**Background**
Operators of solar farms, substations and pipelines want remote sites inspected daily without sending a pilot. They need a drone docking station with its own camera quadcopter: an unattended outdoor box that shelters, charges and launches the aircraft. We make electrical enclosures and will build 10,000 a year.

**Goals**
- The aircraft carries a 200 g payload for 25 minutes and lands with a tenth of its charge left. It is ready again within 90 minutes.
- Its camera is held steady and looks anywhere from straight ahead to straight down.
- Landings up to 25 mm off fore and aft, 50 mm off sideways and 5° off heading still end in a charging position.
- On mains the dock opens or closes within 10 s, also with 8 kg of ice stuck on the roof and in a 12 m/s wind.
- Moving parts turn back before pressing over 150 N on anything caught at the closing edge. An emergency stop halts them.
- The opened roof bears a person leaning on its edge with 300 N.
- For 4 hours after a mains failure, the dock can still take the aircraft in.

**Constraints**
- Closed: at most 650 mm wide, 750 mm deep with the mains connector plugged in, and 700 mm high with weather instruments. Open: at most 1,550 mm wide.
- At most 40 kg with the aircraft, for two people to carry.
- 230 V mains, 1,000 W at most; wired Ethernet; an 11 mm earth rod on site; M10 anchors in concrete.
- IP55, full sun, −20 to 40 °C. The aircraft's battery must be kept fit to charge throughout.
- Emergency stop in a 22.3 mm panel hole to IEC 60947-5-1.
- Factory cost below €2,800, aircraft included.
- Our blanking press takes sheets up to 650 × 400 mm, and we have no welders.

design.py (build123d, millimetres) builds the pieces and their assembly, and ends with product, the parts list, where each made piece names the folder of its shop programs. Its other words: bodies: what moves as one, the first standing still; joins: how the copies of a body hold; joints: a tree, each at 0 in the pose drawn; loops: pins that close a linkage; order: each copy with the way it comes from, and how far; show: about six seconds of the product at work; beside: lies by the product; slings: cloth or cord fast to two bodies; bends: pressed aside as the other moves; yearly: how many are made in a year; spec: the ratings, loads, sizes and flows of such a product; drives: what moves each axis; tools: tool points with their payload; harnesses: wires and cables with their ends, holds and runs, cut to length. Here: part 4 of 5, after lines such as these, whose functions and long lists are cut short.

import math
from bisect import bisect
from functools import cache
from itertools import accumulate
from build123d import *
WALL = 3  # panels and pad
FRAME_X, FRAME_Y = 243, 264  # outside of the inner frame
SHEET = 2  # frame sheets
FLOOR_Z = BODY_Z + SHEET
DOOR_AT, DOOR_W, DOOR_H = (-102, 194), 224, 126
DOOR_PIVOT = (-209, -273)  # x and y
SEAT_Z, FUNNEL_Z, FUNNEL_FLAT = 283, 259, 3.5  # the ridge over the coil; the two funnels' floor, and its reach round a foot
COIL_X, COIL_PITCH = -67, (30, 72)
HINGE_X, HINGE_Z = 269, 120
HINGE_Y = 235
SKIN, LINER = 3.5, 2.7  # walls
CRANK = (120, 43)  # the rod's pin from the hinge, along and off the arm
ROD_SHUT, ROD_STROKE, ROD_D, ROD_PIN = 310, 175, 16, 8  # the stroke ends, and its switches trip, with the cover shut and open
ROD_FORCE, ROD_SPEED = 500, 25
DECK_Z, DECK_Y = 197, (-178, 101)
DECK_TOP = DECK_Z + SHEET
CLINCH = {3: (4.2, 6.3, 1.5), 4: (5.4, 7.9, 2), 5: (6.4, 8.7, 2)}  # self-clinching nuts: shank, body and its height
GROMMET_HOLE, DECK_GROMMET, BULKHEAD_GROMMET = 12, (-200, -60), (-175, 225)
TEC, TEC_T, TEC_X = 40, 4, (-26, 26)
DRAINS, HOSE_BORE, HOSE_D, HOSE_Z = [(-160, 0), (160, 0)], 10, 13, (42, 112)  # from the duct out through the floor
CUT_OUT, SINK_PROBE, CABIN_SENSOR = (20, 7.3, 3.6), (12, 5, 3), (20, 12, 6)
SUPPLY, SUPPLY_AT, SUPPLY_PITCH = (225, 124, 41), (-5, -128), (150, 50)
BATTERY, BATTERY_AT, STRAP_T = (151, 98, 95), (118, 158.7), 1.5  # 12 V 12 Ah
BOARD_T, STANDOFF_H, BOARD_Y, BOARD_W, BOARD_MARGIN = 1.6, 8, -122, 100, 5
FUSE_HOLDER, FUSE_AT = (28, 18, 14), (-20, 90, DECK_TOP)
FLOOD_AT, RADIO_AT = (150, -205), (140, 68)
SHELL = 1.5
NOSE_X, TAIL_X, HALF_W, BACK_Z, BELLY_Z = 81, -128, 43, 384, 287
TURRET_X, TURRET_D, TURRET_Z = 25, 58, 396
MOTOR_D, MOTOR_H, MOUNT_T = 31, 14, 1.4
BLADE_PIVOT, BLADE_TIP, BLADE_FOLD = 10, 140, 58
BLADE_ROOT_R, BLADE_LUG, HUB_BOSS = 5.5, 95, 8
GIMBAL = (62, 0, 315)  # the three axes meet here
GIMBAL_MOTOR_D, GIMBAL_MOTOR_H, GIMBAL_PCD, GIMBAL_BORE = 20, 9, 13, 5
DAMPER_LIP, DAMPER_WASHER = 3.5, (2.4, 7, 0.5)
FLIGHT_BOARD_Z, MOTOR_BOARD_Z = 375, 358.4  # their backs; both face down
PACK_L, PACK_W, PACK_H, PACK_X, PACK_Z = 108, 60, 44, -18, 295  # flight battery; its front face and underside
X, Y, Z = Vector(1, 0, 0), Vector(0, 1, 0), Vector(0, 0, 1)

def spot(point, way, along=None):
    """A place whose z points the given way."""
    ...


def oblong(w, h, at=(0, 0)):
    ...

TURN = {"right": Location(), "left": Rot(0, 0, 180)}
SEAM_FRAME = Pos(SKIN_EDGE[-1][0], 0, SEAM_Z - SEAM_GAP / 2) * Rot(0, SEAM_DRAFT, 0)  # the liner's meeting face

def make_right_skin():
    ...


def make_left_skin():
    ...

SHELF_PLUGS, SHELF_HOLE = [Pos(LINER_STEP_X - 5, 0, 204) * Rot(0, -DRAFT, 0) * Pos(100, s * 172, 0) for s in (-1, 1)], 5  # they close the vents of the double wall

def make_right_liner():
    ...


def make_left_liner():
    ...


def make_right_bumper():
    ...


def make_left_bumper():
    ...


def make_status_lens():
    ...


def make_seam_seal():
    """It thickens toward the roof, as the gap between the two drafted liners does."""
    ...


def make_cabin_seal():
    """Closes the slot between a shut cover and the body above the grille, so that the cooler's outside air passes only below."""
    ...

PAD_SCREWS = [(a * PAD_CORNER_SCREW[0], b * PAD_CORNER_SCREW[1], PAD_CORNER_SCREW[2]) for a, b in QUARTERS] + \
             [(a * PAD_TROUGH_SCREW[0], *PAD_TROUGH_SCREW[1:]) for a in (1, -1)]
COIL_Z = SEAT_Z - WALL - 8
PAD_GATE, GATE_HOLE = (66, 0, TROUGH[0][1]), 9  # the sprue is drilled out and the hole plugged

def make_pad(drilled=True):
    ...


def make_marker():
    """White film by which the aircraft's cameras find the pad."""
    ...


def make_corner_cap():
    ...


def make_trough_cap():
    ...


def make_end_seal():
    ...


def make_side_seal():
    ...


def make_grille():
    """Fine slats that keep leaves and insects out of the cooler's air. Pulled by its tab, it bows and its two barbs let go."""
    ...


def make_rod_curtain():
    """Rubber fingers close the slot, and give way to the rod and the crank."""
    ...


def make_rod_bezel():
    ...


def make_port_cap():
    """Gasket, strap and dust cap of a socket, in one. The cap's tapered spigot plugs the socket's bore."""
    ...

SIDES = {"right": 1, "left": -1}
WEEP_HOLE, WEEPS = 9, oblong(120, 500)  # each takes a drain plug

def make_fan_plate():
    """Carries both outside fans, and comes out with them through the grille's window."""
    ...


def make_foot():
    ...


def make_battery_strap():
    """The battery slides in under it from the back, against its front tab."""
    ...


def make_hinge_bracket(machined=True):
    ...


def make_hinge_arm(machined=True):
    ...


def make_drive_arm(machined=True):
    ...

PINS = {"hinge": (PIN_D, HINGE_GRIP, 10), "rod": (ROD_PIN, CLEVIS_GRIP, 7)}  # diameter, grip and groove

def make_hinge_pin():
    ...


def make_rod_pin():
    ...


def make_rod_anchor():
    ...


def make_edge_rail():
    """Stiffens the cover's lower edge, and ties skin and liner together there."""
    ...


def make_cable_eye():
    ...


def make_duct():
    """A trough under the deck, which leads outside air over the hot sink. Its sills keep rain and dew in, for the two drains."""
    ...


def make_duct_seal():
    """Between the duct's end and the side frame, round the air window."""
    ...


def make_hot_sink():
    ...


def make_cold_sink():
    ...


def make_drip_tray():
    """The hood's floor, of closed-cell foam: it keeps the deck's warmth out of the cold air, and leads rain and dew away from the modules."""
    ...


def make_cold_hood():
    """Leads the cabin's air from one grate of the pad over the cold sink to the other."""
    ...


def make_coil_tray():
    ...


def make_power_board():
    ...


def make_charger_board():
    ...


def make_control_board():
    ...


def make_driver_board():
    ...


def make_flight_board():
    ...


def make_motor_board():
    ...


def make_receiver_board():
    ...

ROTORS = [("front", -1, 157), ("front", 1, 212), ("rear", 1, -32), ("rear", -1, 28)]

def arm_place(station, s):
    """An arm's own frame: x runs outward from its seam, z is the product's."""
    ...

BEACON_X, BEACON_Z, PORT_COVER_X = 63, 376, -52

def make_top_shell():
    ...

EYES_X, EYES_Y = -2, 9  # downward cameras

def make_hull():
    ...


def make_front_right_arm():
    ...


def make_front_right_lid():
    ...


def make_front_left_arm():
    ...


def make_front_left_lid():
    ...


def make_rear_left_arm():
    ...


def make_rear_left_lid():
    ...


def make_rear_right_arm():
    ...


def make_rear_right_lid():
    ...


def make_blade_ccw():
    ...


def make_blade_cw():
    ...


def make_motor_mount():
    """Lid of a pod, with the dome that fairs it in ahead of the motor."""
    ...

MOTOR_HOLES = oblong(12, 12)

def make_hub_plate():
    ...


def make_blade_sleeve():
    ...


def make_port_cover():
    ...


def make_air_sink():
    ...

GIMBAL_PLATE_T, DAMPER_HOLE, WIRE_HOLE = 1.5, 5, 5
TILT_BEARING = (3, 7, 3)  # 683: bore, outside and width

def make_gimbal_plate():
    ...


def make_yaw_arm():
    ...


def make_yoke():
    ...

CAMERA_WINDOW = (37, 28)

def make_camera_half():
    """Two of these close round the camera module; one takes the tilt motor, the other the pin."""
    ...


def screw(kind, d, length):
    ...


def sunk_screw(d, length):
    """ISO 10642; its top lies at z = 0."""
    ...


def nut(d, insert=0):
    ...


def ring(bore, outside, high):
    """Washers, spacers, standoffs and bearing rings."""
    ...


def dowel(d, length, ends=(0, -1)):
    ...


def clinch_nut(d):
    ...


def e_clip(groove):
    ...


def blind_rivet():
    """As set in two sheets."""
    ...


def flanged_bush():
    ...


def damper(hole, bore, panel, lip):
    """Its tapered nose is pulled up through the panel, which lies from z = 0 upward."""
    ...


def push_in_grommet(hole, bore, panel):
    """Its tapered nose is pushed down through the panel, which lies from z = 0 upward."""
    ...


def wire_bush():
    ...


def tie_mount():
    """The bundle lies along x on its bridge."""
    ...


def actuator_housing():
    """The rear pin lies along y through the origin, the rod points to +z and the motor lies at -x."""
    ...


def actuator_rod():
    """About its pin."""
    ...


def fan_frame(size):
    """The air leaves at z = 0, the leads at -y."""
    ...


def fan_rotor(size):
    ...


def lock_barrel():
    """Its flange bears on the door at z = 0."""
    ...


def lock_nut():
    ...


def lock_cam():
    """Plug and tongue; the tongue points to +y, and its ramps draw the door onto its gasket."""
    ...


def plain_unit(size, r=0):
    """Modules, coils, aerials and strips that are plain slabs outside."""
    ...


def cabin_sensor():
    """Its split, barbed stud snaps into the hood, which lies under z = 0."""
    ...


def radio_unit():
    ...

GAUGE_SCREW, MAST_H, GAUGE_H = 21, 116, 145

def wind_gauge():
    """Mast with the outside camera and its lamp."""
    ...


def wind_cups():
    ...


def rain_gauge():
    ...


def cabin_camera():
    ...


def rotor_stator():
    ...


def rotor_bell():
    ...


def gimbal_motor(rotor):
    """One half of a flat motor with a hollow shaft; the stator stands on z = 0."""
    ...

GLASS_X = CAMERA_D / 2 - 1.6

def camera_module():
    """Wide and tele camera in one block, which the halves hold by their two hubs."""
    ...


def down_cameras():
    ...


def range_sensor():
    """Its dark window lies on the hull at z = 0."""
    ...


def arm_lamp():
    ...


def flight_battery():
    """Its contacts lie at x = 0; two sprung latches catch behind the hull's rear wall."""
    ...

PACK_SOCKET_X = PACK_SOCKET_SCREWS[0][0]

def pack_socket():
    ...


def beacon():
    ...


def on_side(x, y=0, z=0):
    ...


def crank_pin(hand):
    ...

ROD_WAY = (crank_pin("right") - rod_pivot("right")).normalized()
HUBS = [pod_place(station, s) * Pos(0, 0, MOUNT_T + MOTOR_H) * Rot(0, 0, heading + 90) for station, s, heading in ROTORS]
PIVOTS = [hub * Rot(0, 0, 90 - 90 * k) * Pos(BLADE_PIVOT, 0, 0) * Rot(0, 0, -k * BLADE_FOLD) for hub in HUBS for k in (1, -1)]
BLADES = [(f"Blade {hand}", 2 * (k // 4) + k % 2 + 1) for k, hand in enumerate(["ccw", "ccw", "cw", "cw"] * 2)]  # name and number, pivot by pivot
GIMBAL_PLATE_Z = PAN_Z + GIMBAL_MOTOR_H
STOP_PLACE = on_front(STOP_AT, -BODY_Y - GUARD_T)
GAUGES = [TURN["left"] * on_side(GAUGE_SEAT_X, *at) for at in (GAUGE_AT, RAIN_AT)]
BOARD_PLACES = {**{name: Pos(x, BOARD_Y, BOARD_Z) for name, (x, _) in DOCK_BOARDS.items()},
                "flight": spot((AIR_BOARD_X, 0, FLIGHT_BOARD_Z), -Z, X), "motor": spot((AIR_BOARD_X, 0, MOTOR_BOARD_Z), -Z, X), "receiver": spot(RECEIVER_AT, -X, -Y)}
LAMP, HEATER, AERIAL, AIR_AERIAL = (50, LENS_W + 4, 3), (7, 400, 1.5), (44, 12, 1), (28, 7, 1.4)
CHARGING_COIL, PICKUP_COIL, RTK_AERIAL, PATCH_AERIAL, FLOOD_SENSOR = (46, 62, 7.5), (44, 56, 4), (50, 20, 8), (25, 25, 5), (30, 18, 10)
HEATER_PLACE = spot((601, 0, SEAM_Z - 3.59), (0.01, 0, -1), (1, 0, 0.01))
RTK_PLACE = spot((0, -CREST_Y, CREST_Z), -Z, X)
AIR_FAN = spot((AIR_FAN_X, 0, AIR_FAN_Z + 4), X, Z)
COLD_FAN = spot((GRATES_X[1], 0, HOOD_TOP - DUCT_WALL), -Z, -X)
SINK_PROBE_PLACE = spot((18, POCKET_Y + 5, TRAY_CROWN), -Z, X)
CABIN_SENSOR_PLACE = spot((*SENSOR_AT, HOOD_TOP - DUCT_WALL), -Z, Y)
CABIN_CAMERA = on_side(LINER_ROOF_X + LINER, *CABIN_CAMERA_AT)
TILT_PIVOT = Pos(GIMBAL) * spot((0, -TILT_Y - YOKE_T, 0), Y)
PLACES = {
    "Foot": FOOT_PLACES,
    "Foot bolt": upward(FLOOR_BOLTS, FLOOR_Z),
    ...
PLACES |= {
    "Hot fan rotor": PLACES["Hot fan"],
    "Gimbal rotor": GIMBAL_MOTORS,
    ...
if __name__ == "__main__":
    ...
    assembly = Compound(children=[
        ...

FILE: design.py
        Pos(*BATTERY_AT, FLOOR_Z) * make_battery_strap(),  # Battery strap-1
        Pos(FUSE_AT) * plain_unit(FUSE_HOLDER, 3),  # Battery fuse-1
        Pos(*FLOOD_AT, FLOOR_Z) * plain_unit(FLOOD_SENSOR, 3),  # Flood sensor-1
        Pos(*RADIO_AT, DECK_TOP) * radio_unit(),  # Radio-1
        BOARD_PLACES["power"] * make_power_board(),  # Power board-1
        BOARD_PLACES["charger"] * make_charger_board(),  # Charger board-1
        BOARD_PLACES["control"] * make_control_board(),  # Control board-1
        BOARD_PLACES["driver"] * make_driver_board(),  # Driver board-1
        BOARD_PLACES["flight"] * make_flight_board(),  # Flight board-1
        BOARD_PLACES["motor"] * make_motor_board(),  # Motor board-1
        BOARD_PLACES["receiver"] * make_receiver_board(),  # Receiver board-1
        Location() * make_duct(),  # Duct-1
        on_side(-FRAME_X - SHEET) * make_fan_plate(),  # Fan plate-1
        Pos(0, 0, DECK_Z) * make_hot_sink(),  # Hot sink-1
        Pos(0, 0, DECK_Z + TEC_T) * make_cold_sink(),  # Cold sink-1
        Location() * make_drip_tray(),  # Drip tray-1
        SINK_PROBE_PLACE * plain_unit(SINK_PROBE, 1),  # Sink probe-1
        CABIN_SENSOR_PLACE * cabin_sensor(),  # Cabin sensor-1
        Location() * make_cold_hood(),  # Cold hood-1
        COLD_FAN * fan_frame(60),  # Cold fan-1
        COLD_FAN * fan_rotor(60),  # Cold fan rotor-1

        Location() * make_pad(),  # Pad-1
        Pos(PAD_GATE) * Pos(0, 0, -WALL) * push_in_grommet(GATE_HOLE, 0, WALL),  # Pad plug-1
        Pos(COIL_X, 0, COIL_Z - SHEET) * make_coil_tray(),  # Coil tray-1
        Pos(COIL_X, 0, COIL_Z) * plain_unit(CHARGING_COIL, 20),  # Charging coil-1
        RTK_PLACE * plain_unit(RTK_AERIAL, 3),  # RTK aerial-1
        Location() * make_right_skin(),  # Right skin-1
        TURN["left"] * make_left_skin(),  # Left skin-1
        Location() * make_right_liner(),  # Right liner-1
        TURN["left"] * make_left_liner(),  # Left liner-1
        TURN["left"] * SEAM_FRAME * make_seam_seal(),  # Seam seal-1
        HEATER_PLACE * plain_unit(HEATER),  # Seam heater-1
        CABIN_CAMERA * cabin_camera(),  # Cabin camera-1
        GAUGES[0] * wind_gauge(),  # Wind gauge-1
        GAUGES[0] * wind_cups(),  # Wind cups-1
        GAUGES[1] * rain_gauge(),  # Rain gauge-1
        Location() * make_top_shell(),  # Top shell-1
        Location() * make_hull(),  # Hull-1
        arm_place("front", -1) * make_front_right_arm(),  # Front right arm-1
        arm_place("front", -1) * make_front_right_lid(),  # Front right lid-1
        arm_place("front", 1) * make_front_left_arm(),  # Front left arm-1
        arm_place("front", 1) * make_front_left_lid(),  # Front left lid-1
        arm_place("rear", 1) * make_rear_left_arm(),  # Rear left arm-1
        arm_place("rear", 1) * make_rear_left_lid(),  # Rear left lid-1
        arm_place("rear", -1) * make_rear_right_arm(),  # Rear right arm-1
        arm_place("rear", -1) * make_rear_right_lid(),  # Rear right lid-1
        Pos(PORT_COVER_X, 0, BACK_Z) * make_port_cover(),  # Port cover-1
        Pos(BEACON_X, 0, BEACON_Z) * beacon(),  # Beacon-1
        AIR_FAN * fan_frame(25),  # Air fan-1
        AIR_FAN * fan_rotor(25),  # Air fan rotor-1
        spot((TURRET_X, 0, TURRET_Z - SHELL), -Z, X) * plain_unit(PATCH_AERIAL, 2),  # Patch aerial-1
        Pos(COIL_X, 0, BELLY_Z + SHELL) * plain_unit(PICKUP_COIL, 18),  # Pickup coil-1
        Pos(EYES_X, 0, BELLY_Z + SHELL) * down_cameras(),  # Down cameras-1
        Pos(PACK_SOCKET_X, 0, PACK_Z) * pack_socket(),  # Pack socket-1
        Pos(PACK_X, 0, PACK_Z) * flight_battery(),  # Flight battery-1
        Pos(GIMBAL[0], 0, GIMBAL_PLATE_Z) * make_gimbal_plate(),  # Gimbal plate-1
        Pos(GIMBAL) * make_yaw_arm(),  # Yaw arm-1
        Pos(GIMBAL) * make_yoke(),  # Yoke-1
        TILT_PIVOT * ring(4.7, *TILT_BEARING[1:]),  # Bearing outer ring-1
        TILT_PIVOT * ring(TILT_BEARING[0], 4.3, TILT_BEARING[2]),  # Bearing inner ring-1
        TILT_PIVOT * Pos(0, 0, -4) * dowel(3, 20),  # Tilt pin-1
        Pos(GIMBAL) * camera_module(),  # Camera module-1
        Pos(GIMBAL) * on_side(GLASS_X) * plain_unit((*CAMERA_WINDOW, 1), 2),  # Camera glass-1
        *[at * make_foot() for at in PLACES["Foot"]],  # Foot
        *[at * screw("ISO4017", 8, 16) for at in PLACES["Foot bolt"]],  # Foot bolt
        *[at * nut(8, 2.4) for at in PLACES["Foot nut"]],  # Foot nut
        *[at * dowel(6, 16, (-1,)) for at in PLACES["Earth stud"]],  # Earth stud
        *[at * nut(6, 1.8) for at in PLACES["Earth nut"]],  # Earth nut
        *[at * blind_rivet() for at in PLACES["Floor rivet"]],  # Floor rivet
        *[at * blind_rivet() for at in PLACES["Side rivet"]],  # Side rivet
        *[at * blind_rivet() for at in PLACES["Duct rivet"]],  # Duct rivet
        *[at * clinch_nut(4) for at in PLACES["Strap nut"]],  # Strap nut
        *[at * push_in_grommet(WEEP_HOLE, 0, SHEET) for at in PLACES["Drain plug"]],  # Drain plug
        *[at * screw("ISO7380", 4, 8) for at in PLACES["Strap screw"]],  # Strap screw
        *[at * screw("ISO7380", 4, 6) for at in PLACES["Supply screw"]],  # Supply screw
        *[at * clinch_nut(4) for at in PLACES["Deck nut"]],  # Deck nut
        *[at * screw("ISO7380", 4, 8) for at in PLACES["Hood screw"]],  # Hood screw
        *[at * screw("ISO7380", 4, 8) for at in PLACES["Radio screw"]],  # Radio screw
        *[at * ring(3, CLINCH[3][0], SHEET + STANDOFF_H) for at in PLACES["Standoff"]],  # Standoff
        *[at * screw("ISO7045", 3, 8) for at in PLACES["Board screw"]],  # Board screw
        *[at * push_in_grommet(GROMMET_HOLE, 8, SHEET) for at in PLACES["Grommet"]],  # Grommet
        *[at * screw("ISO7380", 4, 8) for at in PLACES["Hot sink screw"]],  # Hot sink screw
        *[at * plain_unit((TEC, TEC, TEC_T)) for at in PLACES["Peltier module"]],  # Peltier module
        *[at * plain_unit(CUT_OUT, 1) for at in PLACES["Cut-out"]],  # Cut-out
        *[at * make_duct_seal() for at in PLACES["Duct seal"]],  # Duct seal
        *[at * ring(HOSE_BORE, HOSE_D, HOSE_Z[1] - HOSE_Z[0]) for at in PLACES["Drain hose"]],  # Drain hose
        *[at * ring(3.2, 7, 0.5) for at in PLACES["Cold sink washer"]],  # Cold sink washer
        *[at * screw("ISO4762", 3, 25) for at in PLACES["Cold sink screw"]],  # Cold sink screw
        *[at * fan_frame(60) for at in PLACES["Hot fan"]],  # Hot fan
        *[at * fan_rotor(60) for at in PLACES["Hot fan rotor"]],  # Hot fan rotor
        *[at * screw("fan", 5, 9) for at in PLACES["Hot fan screw"]],  # Hot fan screw
        *[at * screw("ISO7380", 4, 8) for at in PLACES["Fan plate screw"]],  # Fan plate screw
        *[at * clinch_nut(4) for at in PLACES["Fan plate nut"]],  # Fan plate nut
        *[at * screw("fan", 5, 9) for at in PLACES["Cold fan screw"]],  # Cold fan screw
        *[at * make_rod_anchor() for at in PLACES["Rod anchor"]],  # Rod anchor
        *[at * screw("ISO7380", 5, 16) for at in PLACES["Anchor screw"]],  # Anchor screw
        *[at * clinch_nut(5) for at in PLACES["Anchor nut"]],  # Anchor nut
        *[at * actuator_housing() for at in PLACES["Actuator"]],  # Actuator
        *[at * actuator_rod() for at in PLACES["Actuator rod"]],  # Actuator rod
        *[at * make_rod_pin() for at in PLACES["Anchor pin"]],  # Anchor pin
        *[at * e_clip(PINS["rod"][2]) for at in PLACES["Anchor clip"]],  # Anchor clip
        *[at * make_rod_pin() for at in PLACES["Crank pin"]],  # Crank pin
        *[at * e_clip(PINS["rod"][2]) for at in PLACES["Crank clip"]],  # Crank clip
        *[at * make_hinge_bracket() for at in PLACES["Hinge bracket"]],  # Hinge bracket
        *[at * screw("ISO7380", 5, 20) for at in PLACES["Bracket screw"]],  # Bracket screw
        *[at * clinch_nut(5) for at in PLACES["Bracket nut"]],  # Bracket nut
        *[at * make_hinge_arm() for at in PLACES["Hinge arm"]],  # Hinge arm
        *[at * make_drive_arm() for at in PLACES["Drive arm"]],  # Drive arm
        *[at * flanged_bush() for at in PLACES["Hinge bush"]],  # Hinge bush
        *[at * make_hinge_pin() for at in PLACES["Hinge pin"]],  # Hinge pin
        *[at * e_clip(PINS["hinge"][2]) for at in PLACES["Hinge clip"]],  # Hinge clip
        *[at * make_edge_rail() for at in PLACES["Edge rail"]],  # Edge rail
        *[at * make_cable_eye() for at in PLACES["Cable eye"]],  # Cable eye
        *[at * tie_mount() for at in PLACES["Cover tie mount"]],  # Cover tie mount
        *[at * tie_mount() for at in PLACES["Frame tie mount"]],  # Frame tie mount
        *[at * sunk_screw(4, 10) for at in PLACES["Skin screw"]],  # Skin screw
        *[at * screw("ISO7380", 4, 8) for at in PLACES["Rail screw"]],  # Rail screw
        *[at * screw("TAPPING", 3.5, 13) for at in PLACES["Roof screw"]],  # Roof screw
        *[at * make_status_lens() for at in PLACES["Status lens"]],  # Status lens
        *[at * plain_unit(LAMP) for at in PLACES["Status lamp"]],  # Status lamp
        *[at * make_right_bumper() for at in PLACES["Right bumper"]],  # Right bumper
        *[at * make_left_bumper() for at in PLACES["Left bumper"]],  # Left bumper
        *[at * screw("ISO7380", 3, 10) for at in PLACES["Bumper screw"]],  # Bumper screw
        *[at * nut(3, 1.6) for at in PLACES["Bumper nut"]],  # Bumper nut
        *[at * push_in_grommet(SHELF_HOLE, 0, LINER) for at in PLACES["Shelf plug"]],  # Shelf plug
        *[at * screw("ISO7380", 4, 8) for at in PLACES["Gauge screw"]],  # Gauge screw
        *[at * make_grille() for at in PLACES["Grille"]],  # Grille
        *[at * make_rod_bezel() for at in PLACES["Rod bezel"]],  # Rod bezel
        *[at * make_rod_curtain() for at in PLACES["Rod curtain"]],  # Rod curtain
        *[at * screw("ISO7380", 3, 10) for at in PLACES["Bezel screw"]],  # Bezel screw
        *[at * nut(3, 1.6) for at in PLACES["Bezel nut"]],  # Bezel nut
        *[at * make_cabin_seal() for at in PLACES["Cabin seal"]],  # Cabin seal
        *[at * make_side_seal() for at in PLACES["Side seal"]],  # Side seal
        *[at * make_end_seal() for at in PLACES["End seal"]],  # End seal
        *[at * screw("TAPPING", 4.2, 13) for at in PLACES["Side panel screw"]],  # Side panel screw
        *[at * screw("TAPPING", 3.5, 9.5) for at in PLACES["End panel screw"]],  # End panel screw
        *[at * screw("ISO7380", 4, 8) for at in PLACES["Groove screw"]],  # Groove screw
        *[at * screw("ISO7380", 4, 8) for at in PLACES["Front screw"]],  # Front screw
        *[at * screw("ISO7380", 4, 8) for at in PLACES["Rear screw"]],  # Rear screw
        *[at * clinch_nut(4) for at in PLACES["Panel nut"]],  # Panel nut
        *[at * screw("ISO7380", 4, 8) for at in PLACES["Battery bar screw"]],  # Battery bar screw
        *[at * clinch_nut(4) for at in PLACES["Battery bar nut"]],  # Battery bar nut
        *[at * screw("TAPPING", 2.9, 9.5) for at in PLACES["Service screw"]],  # Service screw
        *[at * make_port_cap() for at in PLACES["Port cap"]],  # Port cap
        *[at * screw("TAPPING", 2.9, 13) for at in PLACES["Socket screw"]],  # Socket screw
        *[at * screw("ISO7380", 4, 8) for at in PLACES["Din screw"]],  # Din screw
        *[at * nut(4) for at in PLACES["Din nut"]],  # Din nut
        *[at * dowel(3, 14) for at in PLACES["Door pin"]],  # Door pin
        *[at * lock_barrel() for at in PLACES["Lock barrel"]],  # Lock barrel
        *[at * lock_cam() for at in PLACES["Lock cam"]],  # Lock cam
        *[at * lock_nut() for at in PLACES["Lock nut"]],  # Lock nut
        *[at * screw("ISO7380", 4, 8) for at in PLACES["Pad screw"]],  # Pad screw
        *[at * clinch_nut(4) for at in PLACES["Pad nut"]],  # Pad nut
        *[at * make_corner_cap() for at in PLACES["Corner cap"]],  # Corner cap
        *[at * make_trough_cap() for at in PLACES["Trough cap"]],  # Trough cap
        *[at * make_marker() for at in PLACES["Marker"]],  # Marker
        *[at * screw("TAPPING", 3.5, 9.5) for at in PLACES["Coil screw"]],  # Coil screw
        *[at * plain_unit(AERIAL) for at in PLACES["Link aerial"]],  # Link aerial
        *[at * make_motor_mount() for at in PLACES["Motor mount"]],  # Motor mount
        *[at * rotor_stator() for at in PLACES["Rotor stator"]],  # Rotor stator
        *[at * rotor_bell() for at in PLACES["Rotor bell"]],  # Rotor bell
        *[at * screw("ISO7045", 2, 6) for at in PLACES["Motor screw"]],  # Motor screw
        *[at * make_blade_sleeve() for at in PLACES["Blade sleeve"]],  # Blade sleeve
        *[at * make_blade_ccw() for at in PLACES["Blade ccw"]],  # Blade ccw
        *[at * make_blade_cw() for at in PLACES["Blade cw"]],  # Blade cw
        *[at * make_hub_plate() for at in PLACES["Hub plate"]],  # Hub plate
        *[at * screw("ISO7045", 2, 8) for at in PLACES["Hub screw"]],  # Hub screw
        *[at * screw("TAPPING", 2.2, 9.5) for at in PLACES["Arm screw"]],  # Arm screw
        *[at * screw("TAPPING", 2.2, 9.5) for at in PLACES["Hull screw"]],  # Hull screw
        *[at * ring(2.4, 4.5, FLIGHT_BOARD_Z - BOARD_T - MOTOR_BOARD_Z) for at in PLACES["Stack spacer"]],  # Stack spacer
        *[at * screw("TAPPING", 2.2, 25) for at in PLACES["Stack screw"]],  # Stack screw
        *[at * screw("TAPPING", 2.2, 6.5) for at in PLACES["Pack socket screw"]],  # Pack socket screw
        *[at * range_sensor() for at in PLACES["Range sensor"]],  # Range sensor
        *[at * arm_lamp() for at in PLACES["Arm lamp"]],  # Arm lamp
        *[at * make_air_sink() for at in PLACES["Air sink"]],  # Air sink
        *[at * plain_unit(AIR_AERIAL) for at in PLACES["Air aerial"]],  # Air aerial
        *[at * damper(DAMPER_HOLE, 2.2, GIMBAL_PLATE_T, DAMPER_LIP) for at in PLACES["Damper"]],  # Damper
        *[at * ring(*DAMPER_WASHER) for at in PLACES["Damper washer"]],  # Damper washer
        *[at * screw("TAPPING", 2.2, 16) for at in PLACES["Damper screw"]],  # Damper screw
        *[at * gimbal_motor(False) for at in PLACES["Gimbal stator"]],  # Gimbal stator
        *[at * gimbal_motor(True) for at in PLACES["Gimbal rotor"]],  # Gimbal rotor
        *[at * screw("ISO7045", 1.6, 4) for at in PLACES["Stator screw"]],  # Stator screw
        *[at * screw("ISO7045", 1.6, 4) for at in PLACES["Rotor screw"]],  # Rotor screw
        *[at * make_camera_half() for at in PLACES["Camera half"]],  # Camera half
        *[at * wire_bush() for at in PLACES["Wire bush"]],  # Wire bush
    ])


# ---------------------------------------------------------------- The product
def every(*names):
    return [f"{name}-{k + 1}" for name in names for k in range(len(PLACES.get(name, [0])))]


def share(k, of, *names):
    """The k-th of several equal shares of the copies, counted from 0."""
    return [copy for name in names for count in [len(PLACES[name]) // of] for copy in every(name)[k * count:(k + 1) * count]]


def place_of(copy):
    name, number = copy.rsplit("-", 1)
    return PLACES[name][int(number) - 1]


def point(place, *at):
    return [round(v, 3) for v in (place * Pos(*at or (0, 0, 0))).position]


def way(place, along=Z):
    return [round(v, 5) for v in (place * Pos(along)).position - place.position]


def put(copies, source=Z, travel=60):
    return {"put": [copies] if isinstance(copies, str) else copies, "from": list(source), "travel": travel}


def fit(*batches, travel=25, along=Z):
    """Steps that bring copies in along their own axes, those of one direction together."""
    steps = []
    for batch in batches:
        ways = {}
        for copy in every(batch) if isinstance(batch, str) else batch:
            ways.setdefault(tuple(way(place_of(copy), along)), []).append(copy)
        steps += [put(copies, source, travel) for source, copies in ways.items()]
    return steps


def lead_in(copies, back, onward):
    """Screws that are brought in front of their holes first; onward(position) gives the moves that lead out from there."""
    paths = {}
    for copy in copies:
        place = place_of(copy)
        paths.setdefault((tuple(way(place, Z * back)), *onward(place.position)), []).append(copy)
    return [{"put": batch, "path": [list(move) for move in path]} for path, batch in paths.items()]


def group(name, first, *steps):
    return {"group": name, "steps": [{"put": [first]}, *steps]}


def joined(how, copies, *hosts):
    """Joins copies to their hosts, an equal share to each."""
    return [[copy, hosts[k * len(hosts) // len(copies)], how] for k, copy in enumerate(copies)]


def made(names, material, finish, **more):
    return {name: {"folder": name.lower().replace(" ", "_"), "material": material, "finish": finish, **more} for name in names.split(", ")}


def standard(names, size, finish="stainless steel"):
    return {name: {"bought": size, "finish": finish} for name in names.split(", ")}


def unit(names, sold_as, material, finish, grams, **more):
    return {name: {"bought": sold_as, "material": material, "finish": finish, "grams": grams, **more} for name in names.split(", ")}


def threads(d, pitch, points, start, end, male=False):
    return [{"male": male, "d": d, "pitch": pitch, "from": [*p, start], "to": [*p, end]} for p in points]


PALE, SLATE, AIR_GREY, BLACK = "#d5d8dd plastic", "#4a5866 plastic", "#9aa3ad plastic", "black plastic"
SHEET_ALLOY, PROFILE_ALLOY = "aluminium 5052-H32", "aluminium 6063-T6"
ACTUATOR = f"electric linear actuator 28 V, {ROD_FORCE} N, {ROD_SPEED} mm/s, stroke {ROD_STROKE}, self-locking to 2500 N, position potentiometer, end switches with signal"
MAINS_PROTECTION = "mains protection set 230 V: 2-pole circuit breaker C10, comb busbar and 20 kA surge arrester"
STOP_BUTTON = "emergency stop button 22 mm, fluted 40 mm head, twist release, 2 NC, IP65"
QUARTER_TURN = "quarter-turn cam lock M10, 3 mm hexagon key"
HOT_FAN_NAME, COLD_FAN_NAME, AIR_FAN_NAME = (f"axial fan with brushless motor {size}" for size in ("60 x 25, 28 V 4 W, IP68", "60 x 25, 28 V 2 W, IP68", "25 x 10, 5 V 0.6 W"))
ANEMOMETER = "cup anemometer with 1080p camera, 5 V 2 W, IP66"
OUTRUNNER = "brushless outrunner motor 2607, 520 KV, 4S, 8 A"
GIMBAL_MOTOR = "brushless gimbal motor 20 x 9 with hollow shaft and Hall angle sensor, 0.02 N m"
AXIS_ONLY, MOTOR_PAIR, GAUGE_PAIR = [(0, 0)], [(s * GIMBAL_PCD / 2, 0) for s in (-1, 1)], [(s * GAUGE_SCREW, 0) for s in (-1, 1)]

PIECES = {
    **made("Right skin, Left skin, Door", "ASA", PALE),
    # The walls round the electrics are flame-retardant, in grades for outdoors
    **made("Right panel, Left panel, Front panel, Rear panel", "PC V0", PALE), **made("Pad", "PC-ABS V0", SLATE),
    **made("Service panel", "PC-ABS V0", PALE),
    **made("Right liner, Left liner, Grille, Cable eye", "ASA", SLATE),
    **made("Rod bezel", "ASA", "#aab0b6 plastic"),
    **made("Right bumper, Left bumper", "acetal (POM)", "white plastic"),
    **made("Status lens", "PC", "#a9c8f0 plastic"),
    **made("Stop guard", "ASA", "#f2c200 plastic"),
    **made("Marker", "PC", "white plastic"),
    **made("Rating plate", "PC", BLACK),
    **made("Corner cap, Trough cap", "rubber EPDM", "#59646f plastic"),
    **made("Port cap, Rod curtain, Battery mat", "rubber EPDM", "black rubber"),
    **made("Seam seal, End seal, Side seal, Door gasket, Panel gasket, Cabin seal, Duct seal, Drip tray", "foam", "#3c4650 plastic"),
    **made("Duct, Cold hood", "PP V0", "#24272b plastic"),
    **made("Deck, Fan plate, Coil tray, Gimbal plate", SHEET_ALLOY, "aluminium"),
    **made("Right frame, Left frame", SHEET_ALLOY, "#24272b paint"),
    **made("Foot", "mild steel S235", "black paint"),
    **made("Floor, Bulkhead, Battery strap, Battery bar", "galvanised steel DX51D", "zinc steel"),
    **made("Hinge bracket, Hinge arm, Drive arm", "aluminium A380", "black paint"),
    **made("Hinge pin", "stainless steel 304", "stainless steel"),
    **made("Anchor pin, Crank pin", "bolt steel 23MnB4", "zinc steel", folder="rod_pin"),
    **made("Rod anchor, Edge rail, Hot sink, Cold sink, Air sink", PROFILE_ALLOY, "aluminium"),
    **made("Power board, Charger board, Control board, Driver board, Flight board, Motor board, Receiver board", "FR4", "green plastic"),
    **made("Top shell, Hull, Camera half", "PC-ABS", AIR_GREY),
    **made("Front right arm, Front left arm, Rear left arm, Rear right arm, Motor mount", "PA6-GF30", AIR_GREY),
    **made("Front right lid, Front left lid, Rear left lid, Rear right lid", "PA6-GF30", AIR_GREY),
    **made("Blade ccw, Blade cw", "PA6-GF30", "#5a6068 plastic"),
    **made("Blade sleeve", "brass C360", "brass"),
    **made("Hub plate", SHEET_ALLOY, "black anodised"),
    **made("Yaw arm, Yoke", SHEET_ALLOY, "#7d858e paint"),
    **made("Port cover", "rubber EPDM", AIR_GREY),
    **standard("Foot bolt", "ISO4017 M8x16"), **standard("Foot nut", "ISO7040 M8"),
    **standard("Earth stud", "STUD M6x16"), **standard("Earth nut", "ISO7040 M6"),
    **standard("Strap nut, Deck nut, Pad nut, Fan plate nut, Panel nut, Battery bar nut", "CLINCH M4"), **standard("Anchor nut, Bracket nut", "CLINCH M5"), **standard("Standoff", "STANDOFF M3x10"),
    **standard("Supply screw", "ISO7380 M4x6"),
    **standard("Strap screw, Hood screw, Radio screw, Hot sink screw, Gauge screw, Din screw, Pad screw, Fan plate screw, Groove screw, Front screw, Rear screw, Battery bar screw", "ISO7380 M4x8"),
    **standard("Rail screw", "ISO7380 M4x8", "blackened steel"),
    **standard("Skin screw", "ISO10642 M4x10"),
    **unit("Hot fan screw, Cold fan screw", "self-tapping fan screw 5 x 9", "stainless steel", "stainless steel", 1.5, threads=threads(5, -1.6, AXIS_ONLY, 0, -9, True)),
    **standard("Bumper screw, Bezel screw", "ISO7380 M3x10"), **standard("Anchor screw", "ISO7380 M5x16"), **standard("Bracket screw", "ISO7380 M5x20"),
    **standard("Board screw", "ISO7045 M3x8"), **standard("Cold sink screw", "ISO4762 M3x25"), **standard("Cold sink washer", "NYLON M3", "white plastic"),
    # The aircraft's machine screws, and those of hinges, anchors and skins, carry a locking patch
    **standard("Motor screw", "ISO7045 M2x6"), **standard("Hub screw", "ISO7045 M2x8"), **standard("Stator screw, Rotor screw", "ISO7045 M1.6x4"),
    **standard("Din nut", "ISO4032 M4"), **standard("Bumper nut, Bezel nut", "ISO10511 M3"),
    **standard("Side panel screw", "TAPPING 4.2x13"), **standard("End panel screw, Coil screw", "TAPPING 3.5x9.5"),
    **standard("Roof screw", "TAPPING 3.5x13", "blackened steel"),
    **standard("Service screw", "TAPPING 2.9x9.5"), **standard("Socket screw", "TAPPING 2.9x13"),
    **standard("Arm screw, Hull screw", "TAPPING 2.2x9.5"), **standard("Damper screw", "TAPPING 2.2x16"), **standard("Stack screw", "TAPPING 2.2x25"), **standard("Pack socket screw", "TAPPING 2.2x6.5"),
    **standard("Hinge clip", "DIN6799 10"), **standard("Anchor clip, Crank clip", "DIN6799 7"),
    **unit("Door pin", "half-length grooved pin 3 x 14, ISO 8745, 3.25 over the ridges", "stainless steel", "stainless steel", 0.8),
    # Pliers draw it by the end that stands out, and the camera comes off with its motor
    **unit("Tilt pin", "half-length grooved pin 3 x 20, ISO 8745, 3.25 over the ridges", "stainless steel", "stainless steel", 1.1),
    **standard("Bearing outer ring, Bearing inner ring", "BEARING 683"),
    **unit("Floor rivet, Side rivet, Duct rivet", "blind rivet 4 x 8, dome, aluminium, grip 3 to 5", "aluminium AlMg3.5", "aluminium", 0.7, set=True),
    **unit("Hinge bush", "flanged plain bush 12 x 14 x 9, flange 20, plastic", "filled pa6 with solid lubricant", "dark grey plastic", 0.77),
    **unit("Grommet", "push-in rubber grommet for a 12 mm hole, 12 x 8, 2 mm panel", "rubber", "black rubber", 1, flexible=True),
    **unit("Cover tie mount, Frame tie mount", "self-adhesive cable tie mount 13 x 13", "pa6", BLACK, 0.3),
    **unit("Pad plug", "push-in rubber blanking grommet for a 9 mm hole, 3 mm panel", "rubber", "#59646f plastic", 0.7, flexible=True),
    **unit("Drain plug", "push-in rubber drain plug with baffled slots level with the sheet, for a 9 mm hole, 2 mm panel, IP55", "rubber", "black rubber", 0.6, flexible=True),
    **unit("Shelf plug", "push-in rubber plug for a 5 mm hole, 3 mm panel", "rubber", "black rubber", 0.25, flexible=True),
    **unit("Wire bush", "nylon shoulder bush, bore 4.2, for a 5 mm hole", "pa6", BLACK, 0.02),
    **unit("Door cord", "braided polyester cord 2 mm, knotted at both ends", "polyester cord", BLACK, 1, flexible=True),
    **unit("Battery fuse", "sealed in-line holder with a 7.5 A mini blade fuse", "pvc", BLACK, 9),
    # On these the gimbal swings at 37 Hz, half the rotors' speed
    **unit("Damper", "silicone gel damping grommet M2 with sleeve, for a 5 mm hole, 1.5 mm panel, 2 N/mm", "silicone", "black rubber", 0.3, flexible=True),
    **unit("Damper washer", "large washer 2.4 x 7 x 0.5", "stainless steel", "stainless steel", 0.13),
    **unit("Stack spacer", "round spacer 15 long, bore 2.4, outside 4.5, nylon", "pa6", "white plastic", 0.2),
    **unit("Actuator", ACTUATOR, "aluminium and zinc", "black paint", 760), **unit("Actuator rod", ACTUATOR, "stainless steel", "chrome", 260),
    **unit("Hot fan", HOT_FAN_NAME, "pbt", BLACK, 43.5), **unit("Hot fan rotor", HOT_FAN_NAME, "pbt", "dark grey plastic", 30),
    **unit("Cold fan", COLD_FAN_NAME, "pbt", BLACK, 37.7), **unit("Cold fan rotor", COLD_FAN_NAME, "pbt", "dark grey plastic", 26),
    **unit("Air fan", AIR_FAN_NAME, "pbt", BLACK, 4.6), **unit("Air fan rotor", AIR_FAN_NAME, "pbt", "dark grey plastic", 3.2),
    **unit("Peltier module", "thermoelectric module TEC1-12706 with sealed edges, 40 x 40 x 4, 14 V 5 A", "ceramic", "white plastic", 25),
    **unit("Cut-out", "sealed bimetal thermal cut-out KSD9700, opens at 70 C, 10 A", "pbt", "white plastic", 3),
    **unit("Sink probe", "potted NTC thermistor 10k", "pbt", BLACK, 1),
    **unit("Cabin sensor", "temperature and humidity sensor SHT31 with membrane and push-in stud, 3.3 V", "pa6", "white plastic", 3),
    **unit("Drain hose", "silicone hose 10 x 13, 70 long", "silicone", "black rubber", 4.4, flexible=True),
    **unit("Stop body", STOP_BUTTON, "pa6", BLACK, 14, threads=threads(22, 1.5, AXIS_ONLY, -13, -0.5, True)),
    **unit("Stop nut", STOP_BUTTON, "pa6", "grey plastic", 4, threads=threads(22, 1.5, AXIS_ONLY, 0, 6)),
    **unit("Stop head", STOP_BUTTON, "pa6", "#d8202a plastic", 14), **unit("Stop contacts", STOP_BUTTON, "pa6", "grey plastic", 28),
    **unit("Lock barrel", QUARTER_TURN, "zinc", "stainless steel", 5, threads=threads(10, 0.75, AXIS_ONLY, -15, -1, True)),
    **unit("Lock nut", QUARTER_TURN, "steel", "zinc steel", 2, threads=threads(10, 0.75, AXIS_ONLY, 0, 3)), **unit("Lock cam", QUARTER_TURN, "zinc", "stainless steel", 7),
    **unit("Mains socket", "sealed 3-pole mains inlet M20, 250 V 16 A, IP67, shell bonded to its earth pin", "zinc", "chrome", 45, threads=threads(20, 1, AXIS_ONLY, 3, 13)),
    **unit("Mains plug", "sealed 3-pole mains connector M20, 250 V 16 A, IP67, with cord grip", "pa6", BLACK, 40, threads=threads(20, 1, AXIS_ONLY, 3, 13, True)),
    **unit("Network socket", "sealed RJ45 coupler with 10 kA surge protection and earth screw, IP67", "zinc", "chrome", 45),
    # The rod goes on into the ground, which holds it; it ends here at the level of the feet
    **unit("Earth rod", "copper-bonded earth rod 11 mm", "steel", "copper", 165), **unit("Earth clamp", "earth rod clamp 11 mm", "bronze", "copper", 70),
    **unit("Din rail", "DIN rail TH35-7.5, 170 long", "steel", "zinc steel", 58),
    # Three articles; the busbar's pins are clamped in the upper terminals of the other two
    **unit("Breaker, Surge arrester", MAINS_PROTECTION, "pa6", "light grey plastic", 200), **unit("Busbar", MAINS_PROTECTION, "pvc", "grey plastic", 20),
    **unit("Battery switch", "DC circuit breaker 1-pole C6, 60 V", "pa6", "light grey plastic", 100),
    **unit("Earth terminal", "earth terminal block, 6 ways to 6 mm2, its metal foot bonds the rail", "pa6", "#8fb32e plastic", 75),
    **unit("Power supply", "enclosed power supply 100-240 V to 28 V 750 W, 225 x 124 x 41", "aluminium", "aluminium", 1100, threads=threads(4, 0.7, oblong(*SUPPLY_PITCH), 0, 5)),
    **unit("Backup battery", "sealed lead-acid battery 12 V 12 Ah, 151 x 98 x 95", "abs", BLACK, 3700),
    **unit("Flood sensor", "self-adhesive water sensor 5 V", "abs", BLACK, 8),
    **unit("Radio", "ground unit of a 2.4 and 5.8 GHz video link: RTK base, H.265 encoder for 2 cameras, 128 GB, 2 gigabit ports, 5 V 7 W", "aluminium", "aluminium", 120),
    **unit("Link aerial", "self-adhesive 2.4 and 5.8 GHz antenna", "FR4", BLACK, 2), **unit("RTK aerial", "self-adhesive active multi-band GNSS antenna", "abs", BLACK, 25),
    **unit("Charging coil", "litz charging coil on ferrite 46 x 62, 10 uH, 12 A", "ferrite", "copper", 75),
    **unit("Pickup coil", "litz charging coil on ferrite 44 x 56, 6 uH, 10 A", "ferrite", "copper", 37),
    **unit("Status lamp", "sealed LED module 5 V 0.6 W, addressable", "pc", "white plastic", 4),
    **unit("Seam heater", "self-adhesive, self-limiting heating foil 28 V 15 W, 400 x 7, 45 C", "polyimide", "#b5482e plastic", 8),
    **unit("Cabin camera", "sealed 1080p camera with lamp, 151 degrees, 5 V 1 W", "abs", BLACK, 16),
    **unit("Wind gauge", ANEMOMETER, "asa", PALE, 130, threads=threads(4, 0.7, GAUGE_PAIR, 0, 6)), **unit("Wind cups", ANEMOMETER, "asa", BLACK, 12),
    **unit("Rain gauge", "piezo rain gauge 5 V, IP66", "asa", PALE, 35, threads=threads(4, 0.7, GAUGE_PAIR, 0, 6)),
    **unit("Rotor stator", OUTRUNNER, "aluminium and copper", "black paint", 30, threads=threads(2, 0.4, MOTOR_HOLES, 0, 3.2)),
    **unit("Rotor bell", OUTRUNNER, "aluminium and steel", "black paint", 19, threads=threads(2, 0.4, [(s * BLADE_PIVOT, 0) for s in (-1, 1)], MOTOR_H, MOTOR_H - 4)),
    **unit("Gimbal stator", GIMBAL_MOTOR, "aluminium and copper", "#3a3f45 paint", 7, threads=threads(1.6, 0.35, MOTOR_PAIR, 0, 3.2)),
    **unit("Gimbal rotor", GIMBAL_MOTOR, "aluminium and steel", "#3a3f45 paint", 6, threads=threads(1.6, 0.35, MOTOR_PAIR, GIMBAL_MOTOR_H, GIMBAL_MOTOR_H - 3.2)),
    **unit("Camera module", "wide and tele camera module, 20 and 12 MP, 5 V 2 W", "aluminium and glass", BLACK, 62), **unit("Camera glass", "cover glass 37 x 28 x 1", "glass", "clear", 3),
    **unit("Down cameras", "stereo vision module 5 V 0.5 W", "abs", BLACK, 4), **unit("Patch aerial", "active L1 and L5 GNSS patch antenna 25 x 25", "ceramic", "#c9b79a plastic", 12),
    **unit("Range sensor", "sealed infrared range sensor 8 x 8 zones, addressable I2C, 3.3 V 0.1 W", "pc", "#30363c plastic", 0.5),
    **unit("Arm lamp", "sealed LED navigation light 4 x 12, 30 mA", "pc", "white plastic", 0.25),
    **unit("Air aerial", "self-adhesive 2.4 and 5.8 GHz antenna 28 x 7", "FR4", BLACK, 0.6),
    **unit("Beacon", "white LED beacon 7 mm, 60 mA", "pc", "white plastic", 0.5),
    **unit("Pack socket", "blade battery connector 6-pole, 40 A", "pa6", BLACK, 7),
    **unit("Flight battery", "lithium-ion flight battery 4S 14.8 V 115 Wh with protection, thermistor and latches", "pc", "#868f99 plastic", 544),
}

ARM_NAMES, ARM_LIDS = ([f"{station.capitalize()} {'left' if s > 0 else 'right'} {piece}-1" for station, s, _ in ROTORS] for piece in ("arm", "lid"))
COVER_ARMS = ["Hinge arm-1", "Drive arm-1", "Hinge arm-2", "Drive arm-2"]
SKINS, LINERS, FRAMES, SIDE_PANELS = ([f"{hand.capitalize()} {piece}-1" for hand in SIDES] for piece in ("skin", "liner", "frame", "panel"))
IN_BOTH_COVERS = ("Hinge arm", "Drive arm", "Hinge bush", "Crank pin", "Crank clip", "Edge rail", "Cable eye", "Cover tie mount", "Skin screw", "Rail screw", "Roof screw",
                  "Status lens", "Status lamp", "Bumper screw", "Bumper nut", "Shelf plug", "Cabin seal")
ARM_BUSHES, YOKE_BUSHES = every("Wire bush")[1:4], every("Wire bush")[4:]
FAN_UNITS = {"hot fan 1": ("frame", "Hot fan", 1, PLACES["Hot fan"][0], 7000, 4), "hot fan 2": ("frame", "Hot fan", 2, PLACES["Hot fan"][1], 7000, 4),
             "cold fan": ("frame", "Cold fan", 1, COLD_FAN, 4500, 2), "air fan": ("aircraft", "Air fan", 1, AIR_FAN, 10000, 0.6)}  # body, name, number, place, rpm and watts

BODIES = {
    "frame": ["Floor-1"],
    "right cover": every("Right skin", "Right liner", "Right bumper", "Seam heater", "Cabin camera") + share(0, 2, *IN_BOTH_COVERS),
    "left cover": every("Left skin", "Left liner", "Left bumper", "Seam seal", "Wind gauge", "Rain gauge", "Gauge screw") + share(1, 2, *IN_BOTH_COVERS),
    **{f"{hand} {body}": [f"{name}-{k + 1}"] for k, hand in enumerate(SIDES) for body, name in (("actuator", "Actuator"), ("rod", "Actuator rod"))},
    "wind cups": every("Wind cups"),
    "door": every("Door", "Door pin", "Lock barrel", "Lock nut"),
    "upper cam": ["Lock cam-1"], "lower cam": ["Lock cam-2"],
    "stop button": every("Stop head"),
    "aircraft": ARM_NAMES + ARM_LIDS + ["Gimbal stator-1", "Wire bush-1"] + share(0, 3, "Stator screw") + every(
        "Top shell", "Hull", "Port cover", "Beacon", "Range sensor", "Air sink", "Air fan", "Patch aerial", "Pickup coil", "Down cameras", "Pack socket", "Pack socket screw",
        "Flight battery", "Flight board", "Motor board", "Stack spacer", "Stack screw", "Arm screw", "Hull screw", "Motor mount", "Rotor stator", "Motor screw",
        "Gimbal plate", "Damper", "Damper washer", "Damper screw", "Receiver board", "Arm lamp", "Air aerial"),
    **{f"rotor {k + 1}": share(k, 4, "Rotor bell", "Blade sleeve", "Hub plate", "Hub screw") for k in range(4)},
    **{f"blade {k + 1}": [f"{name}-{number}"] for k, (name, number) in enumerate(BLADES)},
    "yaw arm": ["Gimbal rotor-1", "Yaw arm-1", "Gimbal stator-2", *ARM_BUSHES] + share(0, 3, "Rotor screw") + share(1, 3, "Stator screw"),
    "yoke": ["Gimbal rotor-2", "Yoke-1", "Gimbal stator-3", "Bearing outer ring-1", *YOKE_BUSHES] + share(1, 3, "Rotor screw") + share(2, 3, "Stator screw"),
    "camera": ["Gimbal rotor-3"] + share(2, 3, "Rotor screw") + every("Camera half", "Camera module", "Camera glass", "Tilt pin", "Bearing inner ring"),
    **{fan: [f"{name} rotor-{number}"] for fan, (_, name, number, *_) in FAN_UNITS.items()},
}

JOINS = [
    *joined("press", every("Earth stud", "Strap nut"), "Floor-1"), *joined("press", every("Deck nut", "Standoff"), "Deck-1"),
    *joined("press", every("Anchor nut", "Battery bar nut"), "Bulkhead-1"), *joined("press", every("Bracket nut"), *FRAMES), *joined("press", every("Fan plate nut"), "Left frame-1"),
    *[[copy, FRAMES[place_of(copy).position.X < 0], "press"] for copy in every("Pad nut", "Panel nut")],
    *joined("press", every("Hinge bush"), *COVER_ARMS), *joined("press", every("Door pin"), "Door-1"), ["Door cord-1", "Service panel-1", "tie"], ["Door cord-1", "Door-1", "tie"],
    *joined("glue", every("Status lens"), *SKINS), *joined("glue", every("Status lamp"), *every("Status lens")), *joined("glue", every("Cable eye"), *SKINS),
    *joined("glue", every("Cover tie mount"), *SKINS), *joined("glue", every("Frame tie mount"), *FRAMES, "Bulkhead-1", "Battery strap-1"),
    *joined("glue", every("Seam heater", "Cabin camera"), "Right liner-1"), ["Seam seal-1", "Left liner-1", "glue"],
    *joined("snap", every("Grille"), *SIDE_PANELS), *joined("glue", every("Rod curtain"), *SIDE_PANELS),
    *joined("glue", every("Side seal"), *SIDE_PANELS), *joined("glue", every("End seal"), "Front panel-1", "Rear panel-1"),
    *joined("glue", every("Rating plate", "Panel gasket"), "Front panel-1"), ["Door gasket-1", "Service panel-1", "glue"],
    ["Battery fuse-1", "Deck-1", "glue"], ["Battery mat-1", "Floor-1", "glue"], ["Flood sensor-1", "Floor-1", "glue"], ["Drip tray-1", "Deck-1", "glue"],
    # A bead of sealant joins the cold sink to the drip tray all round
    ["Cold sink-1", "Drip tray-1", "glue"], *joined("glue", every("Cut-out"), "Hot sink-1", "Cold sink-1"), ["Sink probe-1", "Cold sink-1", "glue"], ["Cabin sensor-1", "Cold hood-1", "snap"],
    *joined("glue", every("Duct seal"), *FRAMES), *joined("press", every("Drain hose"), "Duct-1"), *joined("glue", every("Cabin seal"), *LINERS),
    # The caps' adhesive peels off for the screws under them
    *joined("glue", every("Marker", "Corner cap", "Trough cap", "Link aerial", "RTK aerial"), "Pad-1"), ["Charging coil-1", "Coil tray-1", "glue"],
    # The Peltier modules lie in heat-conducting paste, and the cold sink's screws clamp them
    *joined("snap", every("Breaker", "Surge arrester", "Battery switch", "Earth terminal"), "Din rail-1"), *joined("glue", every("Peltier module"), "Hot sink-1"), ["Earth clamp-1", "Earth rod-1", "clamp"],
    *joined("glue", every("Port cover", "Beacon", "Patch aerial", "Air fan", "Air aerial"), "Top shell-1"), *joined("glue", every("Arm lamp"), *ARM_NAMES),
    *joined("glue", every("Range sensor", "Pickup coil", "Down cameras", "Receiver board"), "Hull-1"),
    # The air sinks sit on insulating, heat-conducting adhesive
    *joined("glue", ARM_LIDS, *ARM_NAMES), *joined("glue", every("Air sink"), "Flight board-1", "Motor board-1"), ["Flight battery-1", "Hull-1", "snap"],
    *joined("glue", ["Camera half-2", "Camera module-1"], "Camera half-1"), ["Camera glass-1", "Camera module-1", "glue"],
    ["Wire bush-1", "Gimbal plate-1", "glue"], *joined("glue", ARM_BUSHES, "Yaw arm-1"), *joined("glue", YOKE_BUSHES, "Yoke-1"),
    ["Tilt pin-1", "Camera half-2", "press"], ["Bearing inner ring-1", "Tilt pin-1", "press"], ["Bearing outer ring-1", "Yoke-1", "glue"],
]


def joint(name, on, moves, place, kind="hinge", along=Z, **more):
    return {"name": name, "type": kind, "on": on, "moves": moves, "at": point(place), "axis": way(place, along), **more}


COVER_SWING, DOOR_SWING, CLIMB = 90, 92, 300
BLADE_LIMIT = 180 - BLADE_LUG - math.degrees(math.acos(BLADE_PIVOT / 2 / BLADE_ROOT_R))
BLADE_RANGE = [round(BLADE_FOLD + s * BLADE_LIMIT, 1) for s in (-1, 1)]

JOINTS = [
    *[joint(f"{hand} cover", "frame", f"{hand} cover", TURN[hand] * Pos(HINGE_X, 0, HINGE_Z), along=-Y, range=[0, COVER_SWING]) for hand in SIDES],
    *[joint(f"{hand} actuator", "frame", f"{hand} actuator", place, along=Y) for hand, place in zip(SIDES, PLACES["Actuator"])],
    *[joint(f"{hand} rod", f"{hand} actuator", f"{hand} rod", place, "slide", range=[-ROD_STROKE, 0]) for hand, place in zip(SIDES, PLACES["Actuator"])],
    joint("wind cups", "left cover", "wind cups", GAUGES[0], holds_by="load"),
    joint("door", "frame", "door", Pos(*DOOR_PIVOT, DOOR_AT[1]), along=-Z, range=[0, DOOR_SWING], after={"upper lock": 90, "lower lock": 90}, holds_by="hand"),
    joint("upper lock", "door", "upper cam", PLACES["Lock cam"][0], range=[0, 90], holds_by=["Lock cam-1", "Lock barrel-1"]),
    joint("lower lock", "door", "lower cam", PLACES["Lock cam"][1], along=-Z, range=[0, 90], holds_by=["Lock cam-2", "Lock barrel-2"]),
    joint("stop button", "frame", "stop button", STOP_PLACE, "slide", -Z, range=[0, 5]),
    # The aircraft flies freely on its rotors' thrust, and only its weight keeps it in the seat
    joint("take-off", "frame", "aircraft", Pos(COIL_X, 0, SEAT_Z), "slide", range=[0, CLIMB], comes_out=True, holds_by="load"),
    *[joint(f"rotor {k + 1}", "aircraft", f"rotor {k + 1}", hub, along=Z * (-1) ** k) for k, hub in enumerate(HUBS)],
    *[joint(f"blade {k + 1}", f"rotor {k // 2 + 1}", f"blade {k + 1}", pivot, along=Z * (-1) ** k, range=BLADE_RANGE, holds_by="load") for k, pivot in enumerate(PIVOTS)],
    joint("pan", "aircraft", "yaw arm", Pos(GIMBAL), range=[-27, 27]),
    joint("roll", "yaw arm", "yoke", Pos(GIMBAL), along=X, range=[-45, 45]),
    joint("tilt", "yoke", "camera", Pos(GIMBAL), along=-Y, range=[-135, 45]),
    *[joint(fan, body, fan, place) for fan, (body, _, _, place, *_) in FAN_UNITS.items()],
]

CRANK_LEVER = (crank_pin("right") - Vector(HINGE_X, HINGE_Y, HINGE_Z)).cross(ROD_WAY).length  # at its shortest, with the cover open
FAN_EFFICIENCY = 0.4
# A rotor lifts 5 N at 5000 rpm and 0.08 N m (4.4 A), and 8.8 N at 6600 rpm and 0.14 N m (7.7 A): 2.2 times the loaded weight.
# The push rods' brake is their self-locking screw
DRIVES = [
    *[{"joint": f"{hand} cover", "by": [f"Actuator-{k + 1}", f"Actuator rod-{k + 1}"], "rated": int(ROD_FORCE * CRANK_LEVER / 1000), "peak": int(ROD_FORCE * CRANK_LEVER / 1000),
       "speed": int(math.degrees(ROD_SPEED / math.hypot(*CRANK))), "brake": True} for k, hand in enumerate(SIDES)],
    *[{"joint": f"rotor {k}", "by": [f"Rotor stator-{k}", f"Rotor bell-{k}"], "rated": 0.08, "peak": 0.145, "speed": 6600 * 6} for k in range(1, 5)],
    *[{"joint": axis, "by": [f"Gimbal stator-{k + 1}", f"Gimbal rotor-{k + 1}"], "rated": 0.02, "peak": 0.03, "speed": 100} for k, axis in enumerate(("pan", "roll", "tilt"))],
    *[{"joint": fan, "by": [f"{name}-{number}", f"{name} rotor-{number}"], "rated": torque, "peak": torque, "speed": rpm * 6}
      for fan, (_, name, number, _, rpm, watts) in FAN_UNITS.items() for torque in [round(FAN_EFFICIENCY * watts * 30 / math.pi / rpm, 4)]],
]


def hinge_steps(k):
    """An arm gets its bushes and is pinned into its bracket."""
    bracket = f"Hinge bracket-{k + 1}"
    return group(f"hinge {k + 1}", COVER_ARMS[k], *fit(share(k, 4, "Hinge bush")), *fit([bracket], along=-X, travel=40),
                 *fit(share(k, 4, "Hinge pin"), travel=50), *fit(share(k, 4, "Hinge clip"), along=-X))


def cover_steps(k, hand):
    own = lambda *names: share(k, 2, *names)
    out = X * SIDES[hand]
    on_liner = [put("Seam heater-1", -Z, 6), put("Cabin camera-1", out, 30)] if hand == "right" else [put("Seam seal-1")]
    on_roof = [put(every("Wind gauge", "Wind cups"), out), put("Rain gauge-1", out), *fit("Gauge screw")] if hand == "left" else []
    return [hinge_steps(2 * k), hinge_steps(2 * k + 1),
            group(f"{hand} liner", LINERS[k], put(every(f"{hand.capitalize()} bumper"), -out, 80), *fit(own("Bumper screw"), own("Shelf plug")), *fit(own("Bumper nut"), travel=5),
                  put(own("Cabin seal"), -out, 220), *on_liner),
            group(f"{hand} cover", SKINS[k], *fit(own("Status lens"), along=-Z), *fit(own("Status lamp")), *on_roof,
                  put(f"@hinge {2 * k + 1}", travel=320), put(f"@hinge {2 * k + 2}", travel=320), put(own("Edge rail", "Cable eye", "Cover tie mount")), *fit(own("Skin screw")),
                  put(f"@{hand} liner", travel=320), *fit(own("Rail screw"), own("Roof screw"))),
            {"put": [f"@{hand} cover"], "path": [list(out * 35), list(out * 140 - Z * 60)]}, *lead_in(own("Bracket screw"), 26, lambda at: [(0, -math.copysign(45, at.Y), 0), (0, 0, 300)]),
            *fit(own("Crank pin"), travel=40), *fit(own("Crank clip"), along=-X)]


def over_rod(name, s):
    """Side frames and panels are threaded over the push rod."""
    return {"put": [name], "path": [[s * 24, 0, 0], [s * 170, 0, round(170 * ROD_WAY.Z / ROD_WAY.X, 1)]]}


def side_steps(k, hand):
    own, s = lambda *names: share(k, 2, *names), SIDES[hand]
    pad_nuts = [copy for copy, (x, _, _) in zip(every("Pad nut"), PAD_SCREWS) if x * s > 0]
    panel_nuts = [copy for copy in every("Panel nut") if place_of(copy).position.X * s > 0]
    fan_nuts = fit("Fan plate nut") if hand == "left" else []
    fans = [group("fans", "Fan plate-1", *[put(share(n, 2, "Hot fan", "Hot fan rotor"), X) for n in (0, 1)], *fit("Hot fan screw")),
            put("@fans", -X), *fit("Fan plate screw")] if hand == "left" else []
    return [group(f"{hand} frame", FRAMES[k], *fit(own("Bracket nut"), panel_nuts, [f"Frame tie mount-{k + 1}"]), *fit(pad_nuts, travel=8), *fan_nuts, put(own("Duct seal"), X * -s)),
            over_rod(f"@{hand} frame", s), *fit(own("Side rivet")), *fans,
            group(f"{hand} panel", SIDE_PANELS[k], put(own("Rod curtain"), X * -s), put(own("Side seal")),
                  *fit(own("Rod bezel"), own("Bezel screw"), own("Bezel nut"))),
            {"put": [f"@{hand} panel"], "from": way(PLACES["Actuator"][k]), "travel": 180}, *fit(own("Groove screw"), own("Side panel screw")), put(own("Grille"), X * s)]


def arm_steps(k):
    own = lambda *names: share(k, 4, *names)
    station, s, _ = ROTORS[k]
    return [group(f"arm {k + 1}", ARM_NAMES[k], put(ARM_LIDS[k], way(arm_place(station, s), (Z - X / 5).normalized())), put(own("Arm lamp"), -Z), put(own("Motor mount")), put(own("Rotor stator", "Rotor bell")), *fit(own("Motor screw"))),
            put(f"@arm {k + 1}", -Z, 90), *fit(own("Arm screw"))]


ORDER = [
    {"put": ["Floor-1"]}, *fit("Earth stud", along=-Z), *fit("Strap nut"), *fit("Drain plug"), *fit("Foot bolt"),
    put(every("Power supply", "Flood sensor", "Battery mat")), *fit("Supply screw", ["Earth nut-1", "Earth nut-3", "Earth nut-4"]), put("Battery strap-1", travel=110), *fit("Strap screw", ["Frame tie mount-4"]),
    group("drives", "Bulkhead-1", *fit("Anchor nut", "Battery bar nut", ["Grommet-2"], ["Frame tie mount-3"]), *fit("Rod anchor", along=Y), *fit("Anchor screw"),
          *[put(share(k, 2, "Actuator", "Actuator rod"), way(PLACES["Actuator"][k]), 40) for k in (0, 1)], *fit("Anchor pin", travel=40), *fit("Anchor clip", along=-X, travel=12)),
    put("@drives", travel=260), *fit("Floor rivet"),
    group("hood", "Cold hood-1", put(every("Cold fan", "Cold fan rotor"), -Z), *fit("Cold fan screw"), put("Cabin sensor-1", -Z)),
    group("cold sink", "Cold sink-1", put(["Cut-out-2", "Sink probe-1"], -Z)),
    group("deck", "Deck-1", *fit("Deck nut", ["Grommet-1"]), *fit("Standoff", along=-Z), put("Hot sink-1", -Z), *fit("Hot sink screw"), put("Duct-1", -Z, 100), *fit("Duct rivet"),
          put(every("Peltier module") + ["Cut-out-1"]), put("Drip tray-1"), put("@cold sink"), *fit("Cold sink washer", "Cold sink screw", travel=60), put("@hood"), *fit("Hood screw"),
          put(every("Radio", "Battery fuse", "Power board", "Charger board", "Control board", "Driver board")), *fit("Radio screw", "Board screw")),
    put("@deck", -Y, 400),
    *side_steps(0, "right"), *side_steps(1, "left"), put(every("Drain hose"), -Z, 80), put(every("Foot"), -Z), *fit("Foot nut"),
    put("Backup battery-1", Y, 180), put("Battery bar-1", Y, 80), *fit("Battery bar screw"),
    group("rear", "Rear panel-1", put("End seal-2")), put("@rear", Y), *fit("Rear screw"),
    group("door", "Door-1", *fit("Lock barrel", "Lock nut")),
    group("switch box", "Service panel-1", put("Din rail-1", -Y, 100), *fit("Din screw", travel=100), *fit("Din nut"),
          put(every("Breaker", "Surge arrester", "Busbar"), -Y, 100), put(every("Battery switch", "Earth terminal", "Door gasket"), -Y, 100),
          *[{"put": [copy], "path": [way(place_of(copy), Y * -12), [0, -60, 0]]} for copy in every("Lock cam")],
          *fit("Port cap"), put(every("Mains socket", "Network socket"), -Y), *fit("Socket screw"), put("@door", -Y), *fit("Door pin"), {"put": ["Door cord-1"], "in_place": "tied"}),
    group("front", "Front panel-1", put("End seal-1"), put(every("Panel gasket", "Stop guard"), -Y), put(every("Stop body", "Stop head"), -Y), put("Stop nut-1", Y), put("Stop contacts-1", Y)),
    put("@front", -Y, 100), *fit("Front screw", "End panel screw"), put("Rating plate-1", -Y), put("@switch box", -Y, 120), *fit("Service screw"),
    *cover_steps(0, "right"), *cover_steps(1, "left"),
    group("pad", "Pad-1", put(every("Marker", "Pad plug")), put(every("Link aerial", "RTK aerial"), -Z, 130)),
    group("coil", "Coil tray-1", put("Charging coil-1")),
    group("landing pad", "@pad", put("@coil", -Z), *fit("Coil screw")), put("@landing pad", travel=120), *fit("Pad screw", "Corner cap", "Trough cap"),
    group("pan drive", "Gimbal plate-1", *fit("Damper", along=-Z), *fit(["Wire bush-1"]), put(["Gimbal stator-1", "Gimbal rotor-1"], -Z), *fit(share(0, 3, "Stator screw"))),
    group("roll drive", "Yaw arm-1", *fit(ARM_BUSHES), put(["Gimbal stator-2", "Gimbal rotor-2"], X), *fit(share(1, 3, "Stator screw"))),
    group("yoke", "Yoke-1", *fit(YOKE_BUSHES), put(every("Bearing outer ring", "Bearing inner ring"), -Y)),
    group("camera", "Camera half-1", put(["Gimbal stator-3", "Gimbal rotor-3"], Y), *fit(share(2, 3, "Rotor screw")), put("Camera module-1", -Y), put("Camera half-2", -Y), put("Camera glass-1", X)),
    group("flight board", "Flight board-1", put("Air sink-1")), group("motor board", "Motor board-1", put("Air sink-2")),
    group("hull", "Hull-1", put(every("Pickup coil", "Down cameras", "Pack socket"), travel=80), *fit("Pack socket screw"), *fit("Range sensor", travel=8), put("Receiver board-1", travel=80)),
    *[arm_steps(k)[0] for k in range(4)],
    group("aircraft", "Top shell-1", put(every("Port cover", "Beacon")), put(every("Patch aerial", "Air aerial"), -Z), put(every("Air fan", "Air fan rotor"), -Z),
          put("@flight board", -Z), put(every("Stack spacer"), -Z), put("@motor board", -Z), *fit("Stack screw", travel=30), put("@pan drive", -Z), *fit("Damper washer", "Damper screw"),
          *[step for k in range(4) for step in arm_steps(k)[1:]], put("@hull", -Z), *fit("Hull screw"),
          put("@roll drive", -Z, 80), *fit(share(0, 3, "Rotor screw")), put("@yoke", X, 80), *fit(share(1, 3, "Rotor screw")),
          put("@camera", X), *fit(share(2, 3, "Stator screw")), put("Tilt pin-1", -Y, 20),
          *fit("Blade sleeve", every("Blade ccw", "Blade cw"), "Hub plate", "Hub screw"), put("Flight battery-1", -X, 120)),
    put("@aircraft", travel=150), put("Mains plug-1", -Y), put("Earth rod-1"), put("Earth clamp-1", travel=200), *fit(["Earth nut-2"]),
]
